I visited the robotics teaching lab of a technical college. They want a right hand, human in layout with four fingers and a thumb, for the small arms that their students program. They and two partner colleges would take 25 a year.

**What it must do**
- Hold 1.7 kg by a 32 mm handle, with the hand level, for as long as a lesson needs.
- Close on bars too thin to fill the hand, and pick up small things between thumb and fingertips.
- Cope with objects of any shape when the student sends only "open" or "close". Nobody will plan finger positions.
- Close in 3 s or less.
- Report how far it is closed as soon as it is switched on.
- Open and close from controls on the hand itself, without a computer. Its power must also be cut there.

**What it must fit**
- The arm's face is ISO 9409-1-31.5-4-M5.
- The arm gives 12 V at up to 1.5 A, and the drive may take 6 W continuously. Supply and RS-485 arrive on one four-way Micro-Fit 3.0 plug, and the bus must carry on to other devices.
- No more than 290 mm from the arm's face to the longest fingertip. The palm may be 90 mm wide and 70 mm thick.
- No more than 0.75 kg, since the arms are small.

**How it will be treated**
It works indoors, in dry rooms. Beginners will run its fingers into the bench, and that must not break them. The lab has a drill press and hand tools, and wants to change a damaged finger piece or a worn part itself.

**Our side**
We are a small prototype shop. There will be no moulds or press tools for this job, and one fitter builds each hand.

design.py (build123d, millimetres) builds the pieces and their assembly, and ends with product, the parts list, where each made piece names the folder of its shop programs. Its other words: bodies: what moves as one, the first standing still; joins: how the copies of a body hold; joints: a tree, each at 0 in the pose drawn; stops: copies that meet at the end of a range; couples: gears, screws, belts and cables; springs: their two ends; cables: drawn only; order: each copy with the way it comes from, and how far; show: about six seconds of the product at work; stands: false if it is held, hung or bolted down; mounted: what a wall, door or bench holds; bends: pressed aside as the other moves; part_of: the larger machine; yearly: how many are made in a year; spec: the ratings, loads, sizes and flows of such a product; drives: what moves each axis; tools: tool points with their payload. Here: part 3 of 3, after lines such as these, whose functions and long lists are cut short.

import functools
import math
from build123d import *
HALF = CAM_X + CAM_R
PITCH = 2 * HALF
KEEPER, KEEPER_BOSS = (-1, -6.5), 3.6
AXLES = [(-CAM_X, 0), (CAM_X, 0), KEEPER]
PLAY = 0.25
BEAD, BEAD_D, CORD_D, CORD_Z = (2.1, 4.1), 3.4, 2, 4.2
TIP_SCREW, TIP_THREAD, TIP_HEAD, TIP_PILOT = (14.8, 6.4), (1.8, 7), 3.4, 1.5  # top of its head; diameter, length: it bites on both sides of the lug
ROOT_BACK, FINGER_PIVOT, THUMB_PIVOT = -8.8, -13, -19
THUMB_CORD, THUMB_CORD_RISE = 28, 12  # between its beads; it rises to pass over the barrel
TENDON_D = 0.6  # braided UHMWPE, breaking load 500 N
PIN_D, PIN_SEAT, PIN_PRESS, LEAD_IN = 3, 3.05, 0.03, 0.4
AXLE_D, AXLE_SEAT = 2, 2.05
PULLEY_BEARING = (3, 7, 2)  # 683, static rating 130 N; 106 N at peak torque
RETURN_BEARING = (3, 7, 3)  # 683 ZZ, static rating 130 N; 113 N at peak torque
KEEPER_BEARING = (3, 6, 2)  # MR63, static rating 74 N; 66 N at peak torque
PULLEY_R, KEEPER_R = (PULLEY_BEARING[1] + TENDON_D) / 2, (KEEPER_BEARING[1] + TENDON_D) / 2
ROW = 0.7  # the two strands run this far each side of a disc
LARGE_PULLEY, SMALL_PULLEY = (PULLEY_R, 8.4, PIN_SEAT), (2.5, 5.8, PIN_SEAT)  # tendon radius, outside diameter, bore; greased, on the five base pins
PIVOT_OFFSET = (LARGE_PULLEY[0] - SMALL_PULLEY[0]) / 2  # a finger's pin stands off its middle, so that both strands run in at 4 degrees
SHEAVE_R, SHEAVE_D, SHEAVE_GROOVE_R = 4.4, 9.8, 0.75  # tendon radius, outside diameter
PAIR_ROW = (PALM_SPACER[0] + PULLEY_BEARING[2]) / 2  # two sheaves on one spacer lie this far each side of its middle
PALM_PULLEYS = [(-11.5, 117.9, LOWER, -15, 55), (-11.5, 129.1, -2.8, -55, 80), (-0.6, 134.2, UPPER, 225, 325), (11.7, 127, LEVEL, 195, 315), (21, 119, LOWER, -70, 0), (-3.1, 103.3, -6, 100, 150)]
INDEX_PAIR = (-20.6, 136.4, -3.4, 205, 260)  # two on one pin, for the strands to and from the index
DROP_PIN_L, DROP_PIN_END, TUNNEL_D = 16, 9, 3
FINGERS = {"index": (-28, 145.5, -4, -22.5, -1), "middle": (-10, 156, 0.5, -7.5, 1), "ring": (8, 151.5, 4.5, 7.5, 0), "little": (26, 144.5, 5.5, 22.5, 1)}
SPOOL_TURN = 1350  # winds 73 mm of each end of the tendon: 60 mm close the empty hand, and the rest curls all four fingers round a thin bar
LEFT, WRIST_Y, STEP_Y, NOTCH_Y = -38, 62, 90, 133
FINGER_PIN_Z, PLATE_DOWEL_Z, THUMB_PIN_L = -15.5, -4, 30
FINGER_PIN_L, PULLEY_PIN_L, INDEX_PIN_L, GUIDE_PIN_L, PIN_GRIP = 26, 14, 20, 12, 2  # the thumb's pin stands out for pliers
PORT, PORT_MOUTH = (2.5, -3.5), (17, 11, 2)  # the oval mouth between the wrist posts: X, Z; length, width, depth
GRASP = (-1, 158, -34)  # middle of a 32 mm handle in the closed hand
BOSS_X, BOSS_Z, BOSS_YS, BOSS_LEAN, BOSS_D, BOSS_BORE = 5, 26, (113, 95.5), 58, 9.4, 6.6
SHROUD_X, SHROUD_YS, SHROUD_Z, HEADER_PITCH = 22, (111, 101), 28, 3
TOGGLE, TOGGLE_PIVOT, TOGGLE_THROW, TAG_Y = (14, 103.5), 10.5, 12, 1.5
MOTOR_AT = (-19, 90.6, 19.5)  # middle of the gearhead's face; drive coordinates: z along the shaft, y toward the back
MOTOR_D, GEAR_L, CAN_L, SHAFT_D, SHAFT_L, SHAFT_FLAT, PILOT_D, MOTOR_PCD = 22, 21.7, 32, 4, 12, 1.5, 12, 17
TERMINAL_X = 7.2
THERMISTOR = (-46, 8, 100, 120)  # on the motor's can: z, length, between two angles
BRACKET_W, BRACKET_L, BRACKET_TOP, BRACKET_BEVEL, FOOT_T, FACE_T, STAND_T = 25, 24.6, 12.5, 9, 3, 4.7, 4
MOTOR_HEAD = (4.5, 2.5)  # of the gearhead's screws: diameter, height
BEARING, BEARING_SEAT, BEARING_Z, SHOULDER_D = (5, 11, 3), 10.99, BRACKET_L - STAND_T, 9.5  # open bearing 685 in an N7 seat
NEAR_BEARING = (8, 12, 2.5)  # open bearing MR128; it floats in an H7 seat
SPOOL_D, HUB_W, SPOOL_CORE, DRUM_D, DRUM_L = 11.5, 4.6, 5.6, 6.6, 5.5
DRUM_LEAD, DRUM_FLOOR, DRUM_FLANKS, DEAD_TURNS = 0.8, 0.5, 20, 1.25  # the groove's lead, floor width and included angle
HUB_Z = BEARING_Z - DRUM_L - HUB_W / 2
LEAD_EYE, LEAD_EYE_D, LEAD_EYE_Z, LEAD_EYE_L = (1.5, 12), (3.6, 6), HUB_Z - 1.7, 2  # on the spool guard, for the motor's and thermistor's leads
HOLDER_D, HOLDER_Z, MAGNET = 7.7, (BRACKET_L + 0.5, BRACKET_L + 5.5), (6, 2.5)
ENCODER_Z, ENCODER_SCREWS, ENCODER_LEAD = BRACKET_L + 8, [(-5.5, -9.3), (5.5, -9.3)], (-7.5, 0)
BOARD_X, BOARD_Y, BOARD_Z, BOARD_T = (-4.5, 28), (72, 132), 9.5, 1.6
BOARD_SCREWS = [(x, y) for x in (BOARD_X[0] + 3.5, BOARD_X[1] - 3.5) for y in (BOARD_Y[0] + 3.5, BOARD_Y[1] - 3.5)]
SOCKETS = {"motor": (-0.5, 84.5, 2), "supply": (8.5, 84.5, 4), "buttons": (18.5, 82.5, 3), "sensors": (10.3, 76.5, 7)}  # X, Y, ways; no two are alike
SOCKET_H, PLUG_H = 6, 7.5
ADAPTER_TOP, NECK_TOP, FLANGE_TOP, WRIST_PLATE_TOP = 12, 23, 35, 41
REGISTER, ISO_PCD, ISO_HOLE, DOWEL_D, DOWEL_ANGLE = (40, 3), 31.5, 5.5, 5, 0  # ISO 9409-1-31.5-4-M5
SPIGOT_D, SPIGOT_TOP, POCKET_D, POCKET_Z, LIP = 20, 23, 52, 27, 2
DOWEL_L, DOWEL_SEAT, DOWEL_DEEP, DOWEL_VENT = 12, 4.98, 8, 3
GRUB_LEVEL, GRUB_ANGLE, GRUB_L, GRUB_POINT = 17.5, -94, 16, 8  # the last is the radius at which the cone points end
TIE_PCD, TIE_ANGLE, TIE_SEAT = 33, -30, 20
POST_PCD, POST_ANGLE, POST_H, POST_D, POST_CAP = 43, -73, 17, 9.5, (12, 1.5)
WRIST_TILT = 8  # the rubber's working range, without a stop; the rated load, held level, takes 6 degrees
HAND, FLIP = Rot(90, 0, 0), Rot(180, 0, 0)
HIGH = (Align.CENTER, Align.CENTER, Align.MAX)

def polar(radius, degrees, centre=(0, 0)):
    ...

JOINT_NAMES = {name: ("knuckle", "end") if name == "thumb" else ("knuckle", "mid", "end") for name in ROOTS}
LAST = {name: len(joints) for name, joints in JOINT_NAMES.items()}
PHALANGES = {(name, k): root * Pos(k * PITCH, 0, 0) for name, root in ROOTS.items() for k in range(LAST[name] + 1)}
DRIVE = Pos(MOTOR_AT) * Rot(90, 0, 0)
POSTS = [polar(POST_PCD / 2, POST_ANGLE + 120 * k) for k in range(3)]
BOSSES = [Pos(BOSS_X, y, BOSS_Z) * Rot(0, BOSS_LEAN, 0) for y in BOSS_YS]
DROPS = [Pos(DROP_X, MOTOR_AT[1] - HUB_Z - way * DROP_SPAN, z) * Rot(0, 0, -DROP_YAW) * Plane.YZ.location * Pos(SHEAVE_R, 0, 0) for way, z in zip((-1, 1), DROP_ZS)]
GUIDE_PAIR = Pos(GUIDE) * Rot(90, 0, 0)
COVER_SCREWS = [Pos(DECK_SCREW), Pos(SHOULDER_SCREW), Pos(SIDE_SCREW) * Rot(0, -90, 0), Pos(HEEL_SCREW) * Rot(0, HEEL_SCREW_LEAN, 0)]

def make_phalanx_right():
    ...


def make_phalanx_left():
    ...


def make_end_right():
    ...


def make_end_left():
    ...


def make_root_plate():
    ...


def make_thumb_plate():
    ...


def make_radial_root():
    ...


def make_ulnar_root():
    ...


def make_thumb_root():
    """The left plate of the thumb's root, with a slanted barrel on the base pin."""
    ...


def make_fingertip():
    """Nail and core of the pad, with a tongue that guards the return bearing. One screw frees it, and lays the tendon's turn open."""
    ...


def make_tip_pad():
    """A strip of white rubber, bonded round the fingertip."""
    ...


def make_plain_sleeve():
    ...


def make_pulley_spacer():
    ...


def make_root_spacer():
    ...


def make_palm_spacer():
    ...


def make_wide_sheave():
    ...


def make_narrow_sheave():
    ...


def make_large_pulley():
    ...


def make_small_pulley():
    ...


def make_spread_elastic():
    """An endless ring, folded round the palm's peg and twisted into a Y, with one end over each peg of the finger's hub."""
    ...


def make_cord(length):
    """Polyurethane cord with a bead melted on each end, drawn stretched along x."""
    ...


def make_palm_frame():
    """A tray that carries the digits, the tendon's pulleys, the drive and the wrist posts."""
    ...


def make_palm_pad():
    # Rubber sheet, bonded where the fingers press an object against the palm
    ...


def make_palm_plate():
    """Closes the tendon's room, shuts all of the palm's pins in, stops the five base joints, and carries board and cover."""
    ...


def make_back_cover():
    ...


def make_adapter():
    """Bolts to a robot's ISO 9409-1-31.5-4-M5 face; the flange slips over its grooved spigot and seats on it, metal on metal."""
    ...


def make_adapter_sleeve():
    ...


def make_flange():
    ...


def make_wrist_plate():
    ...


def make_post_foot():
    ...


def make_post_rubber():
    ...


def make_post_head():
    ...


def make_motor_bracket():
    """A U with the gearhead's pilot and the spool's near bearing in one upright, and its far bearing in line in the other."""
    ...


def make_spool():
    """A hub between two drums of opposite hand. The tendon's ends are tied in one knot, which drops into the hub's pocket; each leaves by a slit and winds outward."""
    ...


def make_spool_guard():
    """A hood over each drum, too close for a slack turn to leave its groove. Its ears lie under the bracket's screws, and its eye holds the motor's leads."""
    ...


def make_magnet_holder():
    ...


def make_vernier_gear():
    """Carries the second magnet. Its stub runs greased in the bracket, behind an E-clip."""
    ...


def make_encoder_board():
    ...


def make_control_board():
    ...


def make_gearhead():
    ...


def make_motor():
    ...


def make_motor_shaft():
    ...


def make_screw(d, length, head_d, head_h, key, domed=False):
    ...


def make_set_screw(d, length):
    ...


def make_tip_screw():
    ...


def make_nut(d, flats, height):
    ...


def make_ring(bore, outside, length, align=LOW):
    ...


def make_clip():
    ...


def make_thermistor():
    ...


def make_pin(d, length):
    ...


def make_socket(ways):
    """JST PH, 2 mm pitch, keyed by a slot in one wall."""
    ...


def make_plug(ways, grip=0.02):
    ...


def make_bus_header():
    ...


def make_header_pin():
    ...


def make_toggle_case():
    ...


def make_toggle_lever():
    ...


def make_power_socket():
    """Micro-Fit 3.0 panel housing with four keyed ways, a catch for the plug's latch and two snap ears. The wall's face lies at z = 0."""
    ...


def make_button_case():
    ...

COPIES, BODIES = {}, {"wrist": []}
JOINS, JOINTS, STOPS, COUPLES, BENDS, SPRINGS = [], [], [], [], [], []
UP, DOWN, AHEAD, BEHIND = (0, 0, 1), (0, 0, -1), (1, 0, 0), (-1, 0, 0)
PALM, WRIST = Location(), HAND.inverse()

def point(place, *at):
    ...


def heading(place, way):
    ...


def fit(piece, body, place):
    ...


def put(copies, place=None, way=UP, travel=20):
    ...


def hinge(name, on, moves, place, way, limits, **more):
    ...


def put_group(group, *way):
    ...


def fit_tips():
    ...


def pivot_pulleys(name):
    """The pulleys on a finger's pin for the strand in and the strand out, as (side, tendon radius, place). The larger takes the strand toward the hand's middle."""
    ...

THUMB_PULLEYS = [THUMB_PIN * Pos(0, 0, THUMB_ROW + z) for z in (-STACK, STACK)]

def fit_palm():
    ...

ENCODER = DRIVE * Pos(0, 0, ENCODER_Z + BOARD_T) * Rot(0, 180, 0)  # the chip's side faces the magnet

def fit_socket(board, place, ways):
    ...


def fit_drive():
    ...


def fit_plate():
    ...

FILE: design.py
def fit_electrics():
    board, top = fit("Control board", "palm", Pos(0, 0, BOARD_Z)), BOARD_Z + BOARD_T
    sockets, plugs = zip(*[fit_socket(board, Pos(x, y, top), ways) for x, y, ways in SOCKETS.values()])
    steps = [put(board), put(sockets, PALM)]
    for y in SHROUD_YS:
        header = [fit("Bus header", "palm", Pos(SHROUD_X, y, top)), *[fit("Header pin", "palm", Pos(SHROUD_X, y + k * HEADER_PITCH, top)) for k in (-1, 0, 1)]]
        steps.append(put(header, PALM))
        JOINS.extend([part, board, "solder"] for part in header)  # only the pins' tails are soldered, and the pins hold their housing
    pivot = Pos(*TOGGLE, top + TOGGLE_PIVOT)
    toggle = [fit("Toggle case", "palm", Pos(*TOGGLE, top)), fit("Toggle lever", "toggle", pivot * Rot(-TOGGLE_THROW, 0, 0))]
    hinge("power switch", "palm", "toggle", pivot, AHEAD, [0, 2 * TOGGLE_THROW], holds_by=toggle)
    JOINS.append([toggle[0], board, "solder"])
    cover = fit("Back cover", "palm", PALM)
    fitted = [put(cover)]
    for name, boss in zip(("close button", "open button"), BOSSES):
        button = [fit("Button case", "palm", boss), fit("Button plunger", name, boss * Pos(0, 0, -4))]
        JOINTS.append({"name": name, "type": "slide", "on": "palm", "moves": name, "at": point(boss), "axis": heading(boss, DOWN), "range": [0, 1], "holds_by": button})  # its own spring returns it
        JOINS.append([button[0], cover, "glue"])
        fitted.append(put(button, boss))
    return [{"group": "board", "steps": [*steps, put(toggle, PALM)]}, put("@board", PALM, UP, 40), put([fit("Board screw", "palm", Pos(x, y, top)) for x, y in BOARD_SCREWS], PALM), put(plugs, PALM),
            {"group": "cover", "steps": fitted}, put("@cover", PALM, UP, 50), *[put(fit("Cover screw", "palm", p), p) for p in COVER_SCREWS[:3]], put(fit("Heel screw", "palm", COVER_SCREWS[3]), COVER_SCREWS[3])]


def fit_wrist():
    steps = []
    for x, y in POSTS:
        at = WRIST * Pos(x, y, WRIST_PLATE_TOP)
        post = [fit("Post foot", "wrist", at), fit("Post rubber", "wrist", at), fit("Post head", "palm", at)]
        SPRINGS.append({"copy": post[1], "from": ["wrist", point(at, 0, 0, POST_CAP[1])], "to": ["palm", point(at, 0, 0, POST_H - POST_CAP[1])]})
        steps += [{"group": post[1], "steps": [put(post), put(fit("Post nut", "palm", at * Pos(0, 0, POST_H)), WRIST), put(fit("Post washer", "palm", WRIST * Pos(x, y, WRIST_Y - 0.8)), WRIST)]}, put(f"@{post[1]}", WRIST, DOWN)]
    steps += [put(fit("Wrist plate", "wrist", WRIST), WRIST, DOWN), put([fit("Post screw", "wrist", WRIST * Pos(*p, FLANGE_TOP - LIP) * FLIP) for p in POSTS], WRIST, DOWN),
              put(fit("Flange", "wrist", WRIST), WRIST, DOWN), put([fit("Flange screw", "wrist", WRIST * Pos(*polar(TIE_PCD / 2, TIE_ANGLE + 120 * k), TIE_SEAT) * FLIP) for k in range(3)], WRIST, DOWN, 35),
              put(fit("Wrist dowel", "wrist", WRIST * Pos(*polar(ISO_PCD / 2, DOWEL_ANGLE), ADAPTER_TOP + DOWEL_DEEP - DOWEL_L)), WRIST, DOWN),
              *put_group({"group": "adapter", "steps": [put(fit("Adapter", "wrist", WRIST)), put(fit("Adapter sleeve", "wrist", WRIST), WRIST, UP, 30)]}, WRIST, DOWN)]
    for k in range(3):
        at = WRIST * Rot(0, 0, GRUB_ANGLE + 120 * k) * Pos(GRUB_POINT + GRUB_L, 0, GRUB_LEVEL) * Rot(0, 90, 0)
        steps.append(put(fit("Flange set screw", "wrist", at), at))
    JOINS.extend([["Wrist dowel-1", "Flange-1", "press"], ["Adapter sleeve-1", "Adapter-1", "press"]])
    JOINTS.insert(0, {"name": "wrist", "type": "ball", "on": "wrist", "moves": "palm", "at": [0, 0, WRIST_PLATE_TOP + POST_H / 2], "axis": [0, 0, 1],
                      "range": {way: [-WRIST_TILT, WRIST_TILT] for way in ("tilt", "lean", "turn")}, "flexes": "Post rubber-1"})
    return steps


ORDER = [*fit_palm(), *fit_tips(), *fit_plate(), *fit_drive(), *fit_electrics(), *fit_wrist()]

# ================================================================ tendon and leads
def digit_wraps(name, side):
    """Up the row of bearings on one side, round the return bearing, and down the other row."""
    last, first = LAST[name], PITCH + KEEPER[0]
    splay = 0 if name == "thumb" else (SMALL_PULLEY[0] + PIVOT_OFFSET - ROW) / (first - FINGER_PIVOT)

    def station(way, k, at, radius, body=None):
        across = ROW + splay * max(first - k * PITCH - at[0], 0)
        return (body or f"{name} {k}", PHALANGES[name, k] * Pos(*at, way * across), radius)

    def row(way):
        stations = [station(way, 0, KEEPER, -KEEPER_R)]
        for k, joint in enumerate(JOINT_NAMES[name], 1):
            stations += [station(way, k - 1, AXLES[1], PULLEY_R), station(way, k, (-HALF, -PULLEY_R), 0, f"{name} {joint} ligaments"), station(way, k, AXLES[0], PULLEY_R), station(way, k, KEEPER, -KEEPER_R)]
        return stations

    turn = [(f"{name} {last}", PHALANGES[name, last] * Pos(*polar(PULLEY_R, 30 * n - 95, AXLES[1]), side * (ROW - PLAY) * (1 - n / 4)), 0) for n in range(9)]
    return [*row(side), *turn, *[(body, at, -r) for body, at, r in row(-side)[-2::-1]]]


def tendon_wraps():
    """From the spool through thumb and fingers and back. A wrap is (body, pulley's place, radius), positive if anticlockwise."""
    r, wound = SHEAVE_R, (SPOOL_CORE + TENDON_D) / 2
    palm = lambda k, way=1: ("palm", Pos(PALM_PULLEYS[k][:3]), way * r)
    index = lambda way: ("palm", Pos(INDEX_PAIR[:3]) * Pos(0, 0, -way * PAIR_ROW), way * r)

    def end(k):
        way = 2 * k - 1
        coil = lambda angle: DRIVE * Pos(*polar(wound, 90 - angle), HUB_Z + way * ((HUB_W + TENDON_D) / 2 + DRUM_LEAD * angle / 360))
        knot = [("spool", DRIVE * Pos(0, wound + 0.1, HUB_Z + way * z), 0) for z in (0, HUB_W / 2)]
        dead = [("spool", coil(angle), 0) for angle in range(30, round(360 * DEAD_TURNS), 30)]
        return [*knot, *dead, ("palm", coil(360 * DEAD_TURNS), 0), ("palm", DROPS[k], r)]

    wraps = [*end(0), palm(0), ("palm", GUIDE_PAIR * Pos(0, 0, PAIR_ROW), r), ("palm", THUMB_PULLEYS[0], PULLEY_R), *digit_wraps("thumb", -1),
             ("palm", THUMB_PULLEYS[1], -PULLEY_R), ("palm", GUIDE_PAIR * Pos(0, 0, -PAIR_ROW), -r), palm(1), index(-1)]
    for name, onward in zip(FINGERS, (index(1), palm(2), palm(3), palm(4, -1))):
        (side, r_in, at_in), (_, r_out, at_out) = pivot_pulleys(name)
        wraps += [("palm", at_in, side * r_in), *digit_wraps(name, side), ("palm", at_out, side * r_out), onward]
    return [*wraps, palm(5), *[(body, at, -radius) for body, at, radius in end(1)[::-1]]]


def tendon():
    # The points ride on the links; in a bent joint the tendon really spans from keeper to keeper, and a bend of 70 degrees takes up 10 mm
    wraps = tendon_wraps()
    spots = [[at.position] for _, at, _ in wraps]
    for _ in range(4):  # each tangent depends on its neighbours'
        for k, (_, at, radius) in enumerate(wraps):
            if radius:
                plane, way = Plane(at), math.copysign(1, radius)
                a, b = plane.to_local_coords(spots[k - 1][-1]), plane.to_local_coords(spots[k + 1][0])
                on, off = (math.degrees(math.atan2(p.Y, p.X) + s * math.acos(min(1, abs(radius) / math.hypot(p.X, p.Y)))) for p, s in ((a, way), (b, -way)))
                arc = (way * (off - on) + 90) % 360 - 90
                steps = math.ceil(arc / 45)
                angles = [on + way * arc * n / steps for n in range(steps + 1)] if arc > 20 else [on + way * arc / 2]
                spots[k] = [plane.from_local_coords(polar(abs(radius), angle)) for angle in angles]
    return [[body, point(PALM, *p)] for (body, _, _), points in zip(wraps, spots) for p in points]


def leads():
    top, (mx, my, mz) = BOARD_Z + BOARD_T + PLUG_H, MOTOR_AT
    rear = my + GEAR_L + CAN_L + 3
    ex, ey, ez = (DRIVE * Pos(*LEAD_EYE, LEAD_EYE_Z + LEAD_EYE_L / 2)).position
    pin = lambda socket, x, above=0: (SOCKETS[socket][0] + x, SOCKETS[socket][1], top + above)
    tag = lambda k, side, back=0: tuple((BOSSES[k] * Pos(0.7 + back, side * TAG_Y, -10)).position)
    can = lambda angle, ahead: tuple((DRIVE * Pos(*polar(MOTOR_D / 2 + 0.65, angle), ahead - GEAR_L - CAN_L)).position)
    # along the crown of the motor, over the bracket and through the guard's eye
    crown = lambda x, z: [(mx + x, 112, 31.6 + z), (mx + x, 96, 32.4 + z), (mx + x + 0.7, 87, 33.3 + z), (ex + x, ey + 2, ez + z - 0.4), (ex + x, ey - 1.2, ez + z - 0.5)]
    routes = [
        (1.1, "red", [(mx + TERMINAL_X, rear, mz + 1), (-12.8, rear - 0.5, 24.5), (-13.9, rear - 2.1, 29), can(62, 0.3), can(66, 3), (-18, 137, 31.6), *crown(0.6, 0),
                      (-13, 74.6, 31), (-8.5, 76, 30), (-4, 82, 26.5), pin("motor", -1, 3), pin("motor", -1)]),
        (1.1, "black", [(mx - TERMINAL_X, rear, mz + 1), (-23, rear - 0.5, 24.5), (-15.4, rear - 2.1, 29.5), can(69, 0.3), can(75, 3), (-20, 137, 31.6), *crown(-0.6, 0),
                        (-13.4, 73.4, 31.2), (-7.7, 75, 30), (-2.4, 81.3, 26.5), pin("motor", 1, 3), pin("motor", 1)]),
        (0.8, "white", [tuple((DRIVE * Pos(*polar(MOTOR_D / 2 + 0.5, sum(THERMISTOR[2:]) / 2), sum(THERMISTOR[:2]))).position), (-22, 121, 31.2), *crown(0, 1.1),
                        (-13, 74.2, 32.3), (-3, 74.5, 29), (2.8, 76, 25), pin("sensors", -5, 2.5), pin("sensors", -5)]),
        (1, "grey", [(ENCODER * Pos(*ENCODER_LEAD, BOARD_T)).position, (-10, 62.9, 20.5), (-5, 65.6, 23), (-2, 71.5, 24.5), (5, 74, 24.5), (10.8, 76, 23.4), pin("sensors", 2, 2), pin("sensors", 2)]),
    ]
    for k, colour in enumerate(("red", "black", "green", "yellow")):  # from the wrist's socket, up between bracket and board
        x, z, y, over = PORT[0] + (1.5 if k > 1 else -1.5), PORT[1] + (-1.5 if k % 2 else 1.5), 79 + 1.2 * k, 21 + 1.1 * k
        end = pin("supply", 2 * k - 3)
        routes.append((1, colour, [(x, 74.5, z), (x, 76, z), (x - 2, y - 0.5, z), (-4.6, y, z + 1.6), (-5.5, y, 3), (-5.5, y, 12), (-5.3, y, 17), (-3, 80.2, over - 0.6), (2, 80.4, over), (end[0] - 1.5, 83, over + 0.4), end]))
    for k, colour, start, z in ((0, "blue", (0, 1), 16.8), (1, "black", (0, -1), 15.8), (2, "white", (1, -1), 14.8)):  # a loop under the deck lets the cover be laid aside before they are unplugged
        end = pin("buttons", 2 * k - 2)
        loop = [(-1, tag(*start)[1] + 3.5, z), (-1, 121, z), (3.5, 125.5, z), (8, 121, z), (8, 94, z), (end[0] - 7, 90, z)]
        routes.append((0.8, colour, [tag(*start), tag(*start, 2), *loop, (end[0] - 4.5, 87.8, 18), (end[0] - 2.3, 85.8, 20), end]))
    routes.append((0.8, "black", [tag(0, -1), (-3.5, sum(BOSS_YS) / 2, 18.5), tag(1, 1)]))
    return [{"d": d, "finish": f"{colour} plastic", "through": [["palm", point(PALM, *p)] for p in way]} for d, colour, way in routes]


def placed(piece, shape):
    return [place * shape for place in COPIES[piece]]


if __name__ == "__main__":
    assembly = Compound(children=[
        *placed("Adapter", make_adapter()),  # Adapter
        *placed("Adapter sleeve", make_adapter_sleeve()),  # Adapter sleeve
        *placed("Flange", make_flange()),  # Flange
        *placed("Wrist plate", make_wrist_plate()),  # Wrist plate
        *placed("Wrist dowel", make_pin(DOWEL_D, DOWEL_L)),  # Wrist dowel
        *placed("Flange set screw", make_set_screw(4, GRUB_L)),  # Flange set screw
        *placed("Flange screw", make_screw(4, 20, 7, 4, 3)),  # Flange screw
        *placed("Post screw", make_screw(4, 12, 7, 4, 3)),  # Post screw
        *placed("Post foot", make_post_foot()),  # Post foot
        *placed("Post rubber", make_post_rubber()),  # Post rubber
        *placed("Post head", make_post_head()),  # Post head
        *placed("Post nut", make_nut(4, 7, 3.2)),  # Post nut
        *placed("Post washer", make_ring(4.3, 9, 0.8)),  # Post washer
        *placed("Palm frame", make_palm_frame()),  # Palm frame
        *placed("Palm plate", make_palm_plate()),  # Palm plate
        *placed("Palm pad", make_palm_pad()),  # Palm pad
        *placed("Back cover", make_back_cover()),  # Back cover
        *placed("Insert M4", make_ring(4, 5, 6, HIGH)),  # Insert M4
        *placed("Insert M3", make_ring(3, 4, 4, HIGH)),  # Insert M3
        *placed("Insert M2.5", make_ring(2.5, 3.5, 4, HIGH)),  # Insert M2.5
        *placed("Insert M2", make_ring(2, 3, 3, HIGH)),  # Insert M2
        *placed("Plate screw", make_screw(3, 8, 5.7, 1.65, 2, True)),  # Plate screw
        *placed("Cover screw", make_screw(2.5, 6, 4.7, 1.4, 1.5, True)),  # Cover screw
        *placed("Heel screw", make_screw(2.5, 6, 4.7, 1.4, 1.5, True)),  # Heel screw
        *placed("Plate dowel", make_pin(PIN_D, PULLEY_PIN_L)),  # Plate dowel
        *placed("Pulley pin", make_pin(PIN_D, PULLEY_PIN_L)),  # Pulley pin
        *placed("Cross pin", make_pin(PIN_D, DROP_PIN_L)),  # Cross pin
        *placed("Index pin", make_pin(AXLE_D, INDEX_PIN_L)),  # Index pin
        *placed("Guide pin", make_pin(AXLE_D, GUIDE_PIN_L)),  # Guide pin
        *placed("Finger pin", make_pin(PIN_D, FINGER_PIN_L)),  # Finger pin
        *placed("Thumb pin", make_pin(PIN_D, THUMB_PIN_L)),  # Thumb pin
        *placed("Radial root", make_radial_root()),  # Radial root
        *placed("Ulnar root", make_ulnar_root()),  # Ulnar root
        *placed("Thumb root", make_thumb_root()),  # Thumb root
        *placed("Root plate", make_root_plate()),  # Root plate
        *placed("Thumb plate", make_thumb_plate()),  # Thumb plate
        *placed("Phalanx left", make_phalanx_left()),  # Phalanx left
        *placed("Phalanx right", make_phalanx_right()),  # Phalanx right
        *placed("End left", make_end_left()),  # End left
        *placed("End right", make_end_right()),  # End right
        *placed("Fingertip", make_fingertip()),  # Fingertip
        *placed("Tip pad", make_tip_pad()),  # Tip pad
        *placed("Pulley bearing", make_ring(*PULLEY_BEARING, Align.CENTER)),  # Pulley bearing
        *placed("Keeper bearing", make_ring(*KEEPER_BEARING, Align.CENTER)),  # Keeper bearing
        *placed("Return bearing", make_ring(*RETURN_BEARING, Align.CENTER)),  # Return bearing
        *placed("Pulley spacer", make_pulley_spacer()),  # Pulley spacer
        *placed("Root spacer", make_root_spacer()),  # Root spacer
        *placed("Palm spacer", make_palm_spacer()),  # Palm spacer
        *placed("Plain sleeve", make_plain_sleeve()),  # Plain sleeve
        *placed("Large pulley", make_large_pulley()),  # Large pulley
        *placed("Small pulley", make_small_pulley()),  # Small pulley
        *placed("Wide sheave", make_wide_sheave()),  # Wide sheave
        *placed("Narrow sheave", make_narrow_sheave()),  # Narrow sheave
        *placed("Phalanx screw", make_screw(2, 10, 4, 1.6, 0, True)),  # Phalanx screw
        *placed("Phalanx nut", make_nut(2, 4, 1.6)),  # Phalanx nut
        *placed("Tip screw", make_tip_screw()),  # Tip screw
        *placed("Ligament", make_cord(PITCH - 2 * BEAD[0])),  # Ligament
        *placed("Knuckle ligament", make_cord(PITCH - 2 * BEAD[0])),  # Knuckle ligament
        *placed("Thumb elastic", make_cord(THUMB_CORD)),  # Thumb elastic
        *placed("Spread elastic", make_spread_elastic()),  # Spread elastic
        *placed("Motor bracket", make_motor_bracket()),  # Motor bracket
        *placed("Gearhead", make_gearhead()),  # Gearhead
        *placed("Motor", make_motor()),  # Motor
        *placed("Motor shaft", make_motor_shaft()),  # Motor shaft
        *placed("Thermistor", make_thermistor()),  # Thermistor
        *placed("Motor screw", make_screw(2.5, 8, *MOTOR_HEAD, 2)),  # Motor screw
        *placed("Bracket screw", make_screw(3, 8, 5.7, 1.65, 2, True)),  # Bracket screw
        *placed("Spool", make_spool()),  # Spool
        *placed("Spool guard", make_spool_guard()),  # Spool guard
        *placed("Bearing outer", make_ring(7.1, BEARING[1], BEARING[2])),  # Bearing outer
        *placed("Bearing inner", make_ring(BEARING[0], 7, BEARING[2])),  # Bearing inner
        *placed("Near bearing outer", make_ring(9.2, NEAR_BEARING[1], NEAR_BEARING[2])),  # Near bearing outer
        *placed("Near bearing inner", make_ring(NEAR_BEARING[0], 9.1, NEAR_BEARING[2])),  # Near bearing inner
        *placed("Magnet holder", make_magnet_holder()),  # Magnet holder
        *placed("Vernier gear", make_vernier_gear()),  # Vernier gear
        *placed("Vernier clip", make_clip()),  # Vernier clip
        *placed("Magnet", make_pin(*MAGNET)),  # Magnet
        *placed("Encoder board", make_encoder_board()),  # Encoder board
        *placed("Encoder spacer", make_ring(2.2, 4, ENCODER_Z - BRACKET_L)),  # Encoder spacer
        *placed("Encoder screw", make_screw(2, 14, 4, 1.6, 0, True)),  # Encoder screw
        *placed("Control board", make_control_board()),  # Control board
        *placed("Board screw", make_screw(2, 5, 4, 1.6, 0, True)),  # Board screw
        *placed("Socket 2", make_socket(2)),  # Socket 2
        *placed("Plug 2", make_plug(2)),  # Plug 2
        *placed("Socket 3", make_socket(3)),  # Socket 3
        *placed("Plug 3", make_plug(3)),  # Plug 3
        *placed("Socket 4", make_socket(4)),  # Socket 4
        *placed("Plug 4", make_plug(4)),  # Plug 4
        *placed("Socket 7", make_socket(7)),  # Socket 7
        *placed("Plug 7", make_plug(7)),  # Plug 7
        *placed("Bus header", make_bus_header()),  # Bus header
        *placed("Header pin", make_header_pin()),  # Header pin
        *placed("Toggle case", make_toggle_case()),  # Toggle case
        *placed("Toggle lever", make_toggle_lever()),  # Toggle lever
        *placed("Power socket", make_power_socket()),  # Power socket
        *placed("Button case", make_button_case()),  # Button case
        *placed("Button plunger", make_pin(4, 5.6)),  # Button plunger
    ])

BLACK, WHITE = "#1e1e20 plastic", "white plastic"
MADE = {
    "Adapter": ("aluminium 6061-T6", "aluminium"), "Adapter sleeve": ("acetal (POM)", WHITE), "Flange": ("aluminium 6061-T6", "aluminium"), "Wrist plate": ("aluminium 6061-T6", "aluminium"),
    "Palm frame": ("ABS", BLACK), "Palm plate": ("ABS", BLACK), "Back cover": ("ABS", BLACK),
    **{name: ("PA12", BLACK) for name in ("Radial root", "Ulnar root", "Thumb root", "Root plate", "Thumb plate", "Phalanx left", "Phalanx right", "End left", "End right")},
    "Fingertip": ("PA12", WHITE), "Tip pad": ("rubber NBR", WHITE), "Palm pad": ("rubber NBR", "black rubber"), "Spool guard": ("PA12", BLACK), "Vernier gear": ("brass C360", "brass"),
    **{name: ("brass C360", "nickel") for name in ("Pulley spacer", "Root spacer", "Palm spacer", "Plain sleeve", "Large pulley", "Small pulley", "Wide sheave", "Narrow sheave")},
    **{name: ("aluminium 6061-T6", "aluminium") for name in ("Motor bracket", "Spool", "Magnet holder")},
    "Control board": ("FR4", "green plastic"), "Encoder board": ("FR4", "green plastic"),
}
STANDARD = {
    "Wrist dowel": "ISO2338 5x12", "Plate dowel": "ISO2338 3x14", "Finger pin": "ISO2338 3x26", "Thumb pin": "ISO2338 3x30",
    "Flange screw": "ISO4762 M4x20", "Post screw": "ISO4762 M4x12", "Post nut": "ISO4032 M4", "Post washer": "ISO7089 M4",
    "Insert M4": "INSERT M4x6", "Insert M3": "INSERT M3x4", "Insert M2.5": "INSERT M2.5x4", "Insert M2": "INSERT M2x3",
    "Plate screw": "ISO7380 M3x8", "Bracket screw": "ISO7380 M3x8", "Motor screw": "ISO4762 M2.5x8",
    "Phalanx screw": "ISO7045 M2x10", "Encoder screw": "ISO7045 M2x14", "Board screw": "ISO7045 M2x5",
    "Vernier clip": "DIN6799 2.3",
}
GEARMOTOR = "planetary gear motor 22 mm, 84:1, 6 W, 12 V, 90 rpm, 0.25 N m"
SPOOL_BEARING = "open miniature ball bearing 685, 5 x 11 x 3"
NEAR_SPOOL_BEARING = "open miniature ball bearing MR128, 8 x 12 x 2.5"
POST = "rubber buffer mount 12 x 17 M4, stud 10 mm and tapped hole"


def unit(name, material, finish, grams, **more):
    return {"bought": name, "material": material, "finish": finish, "grams": grams, **more}


def thread(male, d, pitch, start, end):
    return {"male": male, "d": d, "pitch": pitch, "from": start, "to": end}


product = {
    "name": "Pisa/IIT SoftHand",
    "yearly": 25,
    "pieces": {
        **{name: {"folder": name.lower().replace(" ", "_"), "material": material, "finish": finish} for name, (material, finish) in MADE.items()},
        **{name: {"bought": size} for name, size in STANDARD.items()},
        "Phalanx nut": {"bought": "ISO4032 M2", "finish": "blackened steel"},
        "Flange set screw": unit("set screw with cone point, ISO 4027 M4 x 16", "steel", "blackened steel", 1.1, threads=[thread(True, 4, 0.7, [0, 0, 0], [0, 0, -GRUB_L])]),
        "Cover screw": {"bought": "ISO7380 M2.5x6", "finish": "stainless steel"},
        "Heel screw": {"bought": "ISO7380 M2.5x6", "finish": "blackened steel"},
        "Tip screw": unit("countersunk thread-forming screw for plastics, 1.8 x 7", "steel", "blackened steel", 0.12, threads=[thread(True, TIP_THREAD[0], -0.64, [0, 0, -0.8], [0, 0, -TIP_THREAD[1]])]),
        # The sheaves' bearings are pushed on to these pins by hand.
        "Pulley pin": unit("dowel pin ISO 2338 3 h8 x 14", "steel", "steel", 0.77),
        "Cross pin": unit("dowel pin ISO 2338 3 h8 x 16", "steel", "steel", 0.88),
        "Index pin": unit("hardened dowel pin ISO 8734 2 x 20", "bearing steel 100Cr6", "steel", 0.5),
        "Guide pin": unit("hardened dowel pin ISO 8734 2 x 12", "bearing steel 100Cr6", "steel", 0.3),
        "Pulley bearing": unit("open miniature ball bearing 683, 3 x 7 x 2", "bearing steel 100Cr6", "steel", 0.32),
        "Keeper bearing": unit("open miniature ball bearing MR63, 3 x 6 x 2", "bearing steel 100Cr6", "steel", 0.2),
        "Return bearing": unit("shielded miniature ball bearing 683 ZZ, 3 x 7 x 3", "bearing steel 100Cr6", "steel", 0.45),
        "Bearing outer": unit(SPOOL_BEARING, "bearing steel 100Cr6", "steel", 0.8),
        "Bearing inner": unit(SPOOL_BEARING, "bearing steel 100Cr6", "steel", 0.4),
        "Near bearing outer": unit(NEAR_SPOOL_BEARING, "bearing steel 100Cr6", "steel", 0.45),
        "Near bearing inner": unit(NEAR_SPOOL_BEARING, "bearing steel 100Cr6", "steel", 0.25),
        # The cord is bought by the metre; the maker stretches it until it has taken its set, cuts it and melts the beads on in a gauge
        "Ligament": unit("elastic polyurethane cord 2 mm, 88 Shore A, 12.5 mm free between its beads", "polyurethane rubber", "black rubber", 0.09, flexible=True),
        "Knuckle ligament": unit("elastic polyurethane cord 2 mm, 88 Shore A, 13 mm free between its beads", "polyurethane rubber", "black rubber", 0.09, flexible=True),
        "Thumb elastic": unit("elastic polyurethane cord 2 mm, 88 Shore A, 22 mm free between its beads", "polyurethane rubber", WHITE, 0.13, flexible=True),
        # Stretched to twice its length it pulls about 3.5 N, and at the wide stop 2.7 N: 17 N mm, against 12 N mm of a finger's weight.
        "Spread elastic": unit("elastic silicone ring 10 x 1, 50 Shore A, 35 mm round when free", "silicone", WHITE, 0.03, flexible=True),
        "Gearhead": unit(GEARMOTOR, "steel", "steel", 32.5, threads=[thread(False, 2.5, 0.45, [*polar(MOTOR_PCD / 2, a), 0], [*polar(MOTOR_PCD / 2, a), -4]) for a in range(45, 360, 90)]),
        "Motor": unit(GEARMOTOR, "zinc steel", "blackened steel", 48),
        "Motor shaft": unit(GEARMOTOR, "steel C45", "steel", 2),
        "Magnet": unit("diametrically magnetised disc magnet 6 x 2.5, NdFeB N35H", "NdFeB", "chrome", 0.53),
        "Thermistor": unit("NTC film thermistor, 10 kilohm, B 3435, with leads", "polyimide", "amber plastic", 0.1),
        "Post foot": unit(POST, "steel", "black paint", 1.8, threads=[thread(False, 4, 0.7, [0, 0, 0], [0, 0, 5])]),
        "Post rubber": unit(POST, "rubber, 70 shore a", "black rubber", 1, flexible=True),
        "Post head": unit(POST, "steel", "black paint", 2.2, threads=[thread(True, 4, 0.7, [0, 0, POST_H], [0, 0, POST_H + 10])]),
        "Encoder spacer": unit("nylon spacer sleeve 2.2 x 4 x 8", "PA6", WHITE, 0.1),
        **{f"{half} {ways}": unit(f"JST PH {half.lower()}, {ways} ways, 2 A", "PA6", WHITE, 0.05 * ways) for half in ("Socket", "Plug") for _, _, ways in SOCKETS.values()},
        "Bus header": unit("raised pin header 1x3, 3 mm pitch", "PBT", BLACK, 0.5),
        "Header pin": unit("raised pin header 1x3, 3 mm pitch", "brass", "nickel", 0.15),
        "Toggle case": unit("subminiature toggle switch, on-off, 3 A 28 V", "steel and plastic", "nickel", 1.5),
        "Toggle lever": unit("subminiature toggle switch, on-off, 3 A 28 V", "brass", "chrome", 0.3),
        "Power socket": unit("Micro-Fit 3.0 snap-in panel connector, 4 ways, keyed and latching, 5 A", "PBT", BLACK, 1.2),
        "Button case": unit("miniature push button, momentary, 0.1 A 24 V", "PBT", BLACK, 0.6),
        "Button plunger": unit("miniature push button, momentary, 0.1 A 24 V", "PBT", BLACK, 0.1),
    },
    "bodies": BODIES,
    "joins": JOINS,  # set screws and motor screws also take threadlocker
    "joints": JOINTS,
    "stops": STOPS,
    "couples": COUPLES,
    "bends": BENDS,
    "springs": SPRINGS,
    # Rails: 12 V, 1.5 A from the arm's supply through the wrist's socket, fuse, polarity diode and toggle; 3.3 V, 70 mA from the board's AP63203 step-down converter, which loses 0.05 W.
    # Motor: DRV8870 H-bridge; red and black lead to the "motor" socket. An SMF15A suppressor takes what the slowing motor feeds back into the rail. There is no brake and no fan.
    # Thermistor: a twin lead to the "sensors" socket. It sets the bridge's current limit without the microcontroller:
    # 0.64 A (0.35 N m) cold, falling to the rated 0.45 A at 77 C, at which a grasp can be held for good.
    # Encoders: two AS5045B in a chain on 3.3 V, read by the microcontroller through a flat five-core lead to the "sensors" socket.
    # Close and open button: microcontroller inputs, three leads to the "buttons" socket; pressed together they set zero.
    # Bus: RS-485 comes in with the supply, by four leads to the "supply" socket, and goes on by the two headers; SM712 TVS arrays clamp it at socket and headers. Stop: the toggle cuts both rails.
    "cables": [{"d": TENDON_D, "finish": "grey cord", "through": tendon()}, *leads()],
    # On the 3.1 mm winding radius each end of the tendon pulls 40 N at rated torque and 56 N at peak.
    # Round a 32 mm handle, at rated torque, the ligaments take 19 N and the pulleys about 6 N. The 15 N left give 0.12 N m at each joint
    # and 5 N at each fingertip: at a friction of 0.7 the five tip pads hold 17 N, and the palm's pad about as much again.
    "drives": [{"joint": "spool", "by": ["Gearhead-1", "Motor shaft-1"], "rated": 0.25, "peak": 0.35, "speed": 540, "brake": False}],
    "tools": [{"on": "Palm frame-1", "at": point(PALM, *GRASP), "payload_kg": 1.7}],  # in a power grasp, shared by all digits and the palm
    "order": ORDER,  # the tendon is threaded before the fingertips and the palm plate go on, and knotted before the spool guard does
    "show": [{"move": {"spool": SPOOL_TURN}, "seconds": 2.5}, {"move": {"wrist.tilt": WRIST_TILT - 2, "wrist.turn": WRIST_TILT - 2}, "seconds": 0.6},
             {"move": {"wrist.tilt": 0, "wrist.turn": 0, "wrist.lean": WRIST_TILT - 2}, "seconds": 0.6}, {"move": {"wrist.lean": 0, "spool": 0}, "seconds": 2.5}],
    "stands": False,
    "mounted": ["Adapter-1"],
    "part_of": "robot arm",
    "spec": {"grams": 600, "volts": 12, "watts": 6},
}
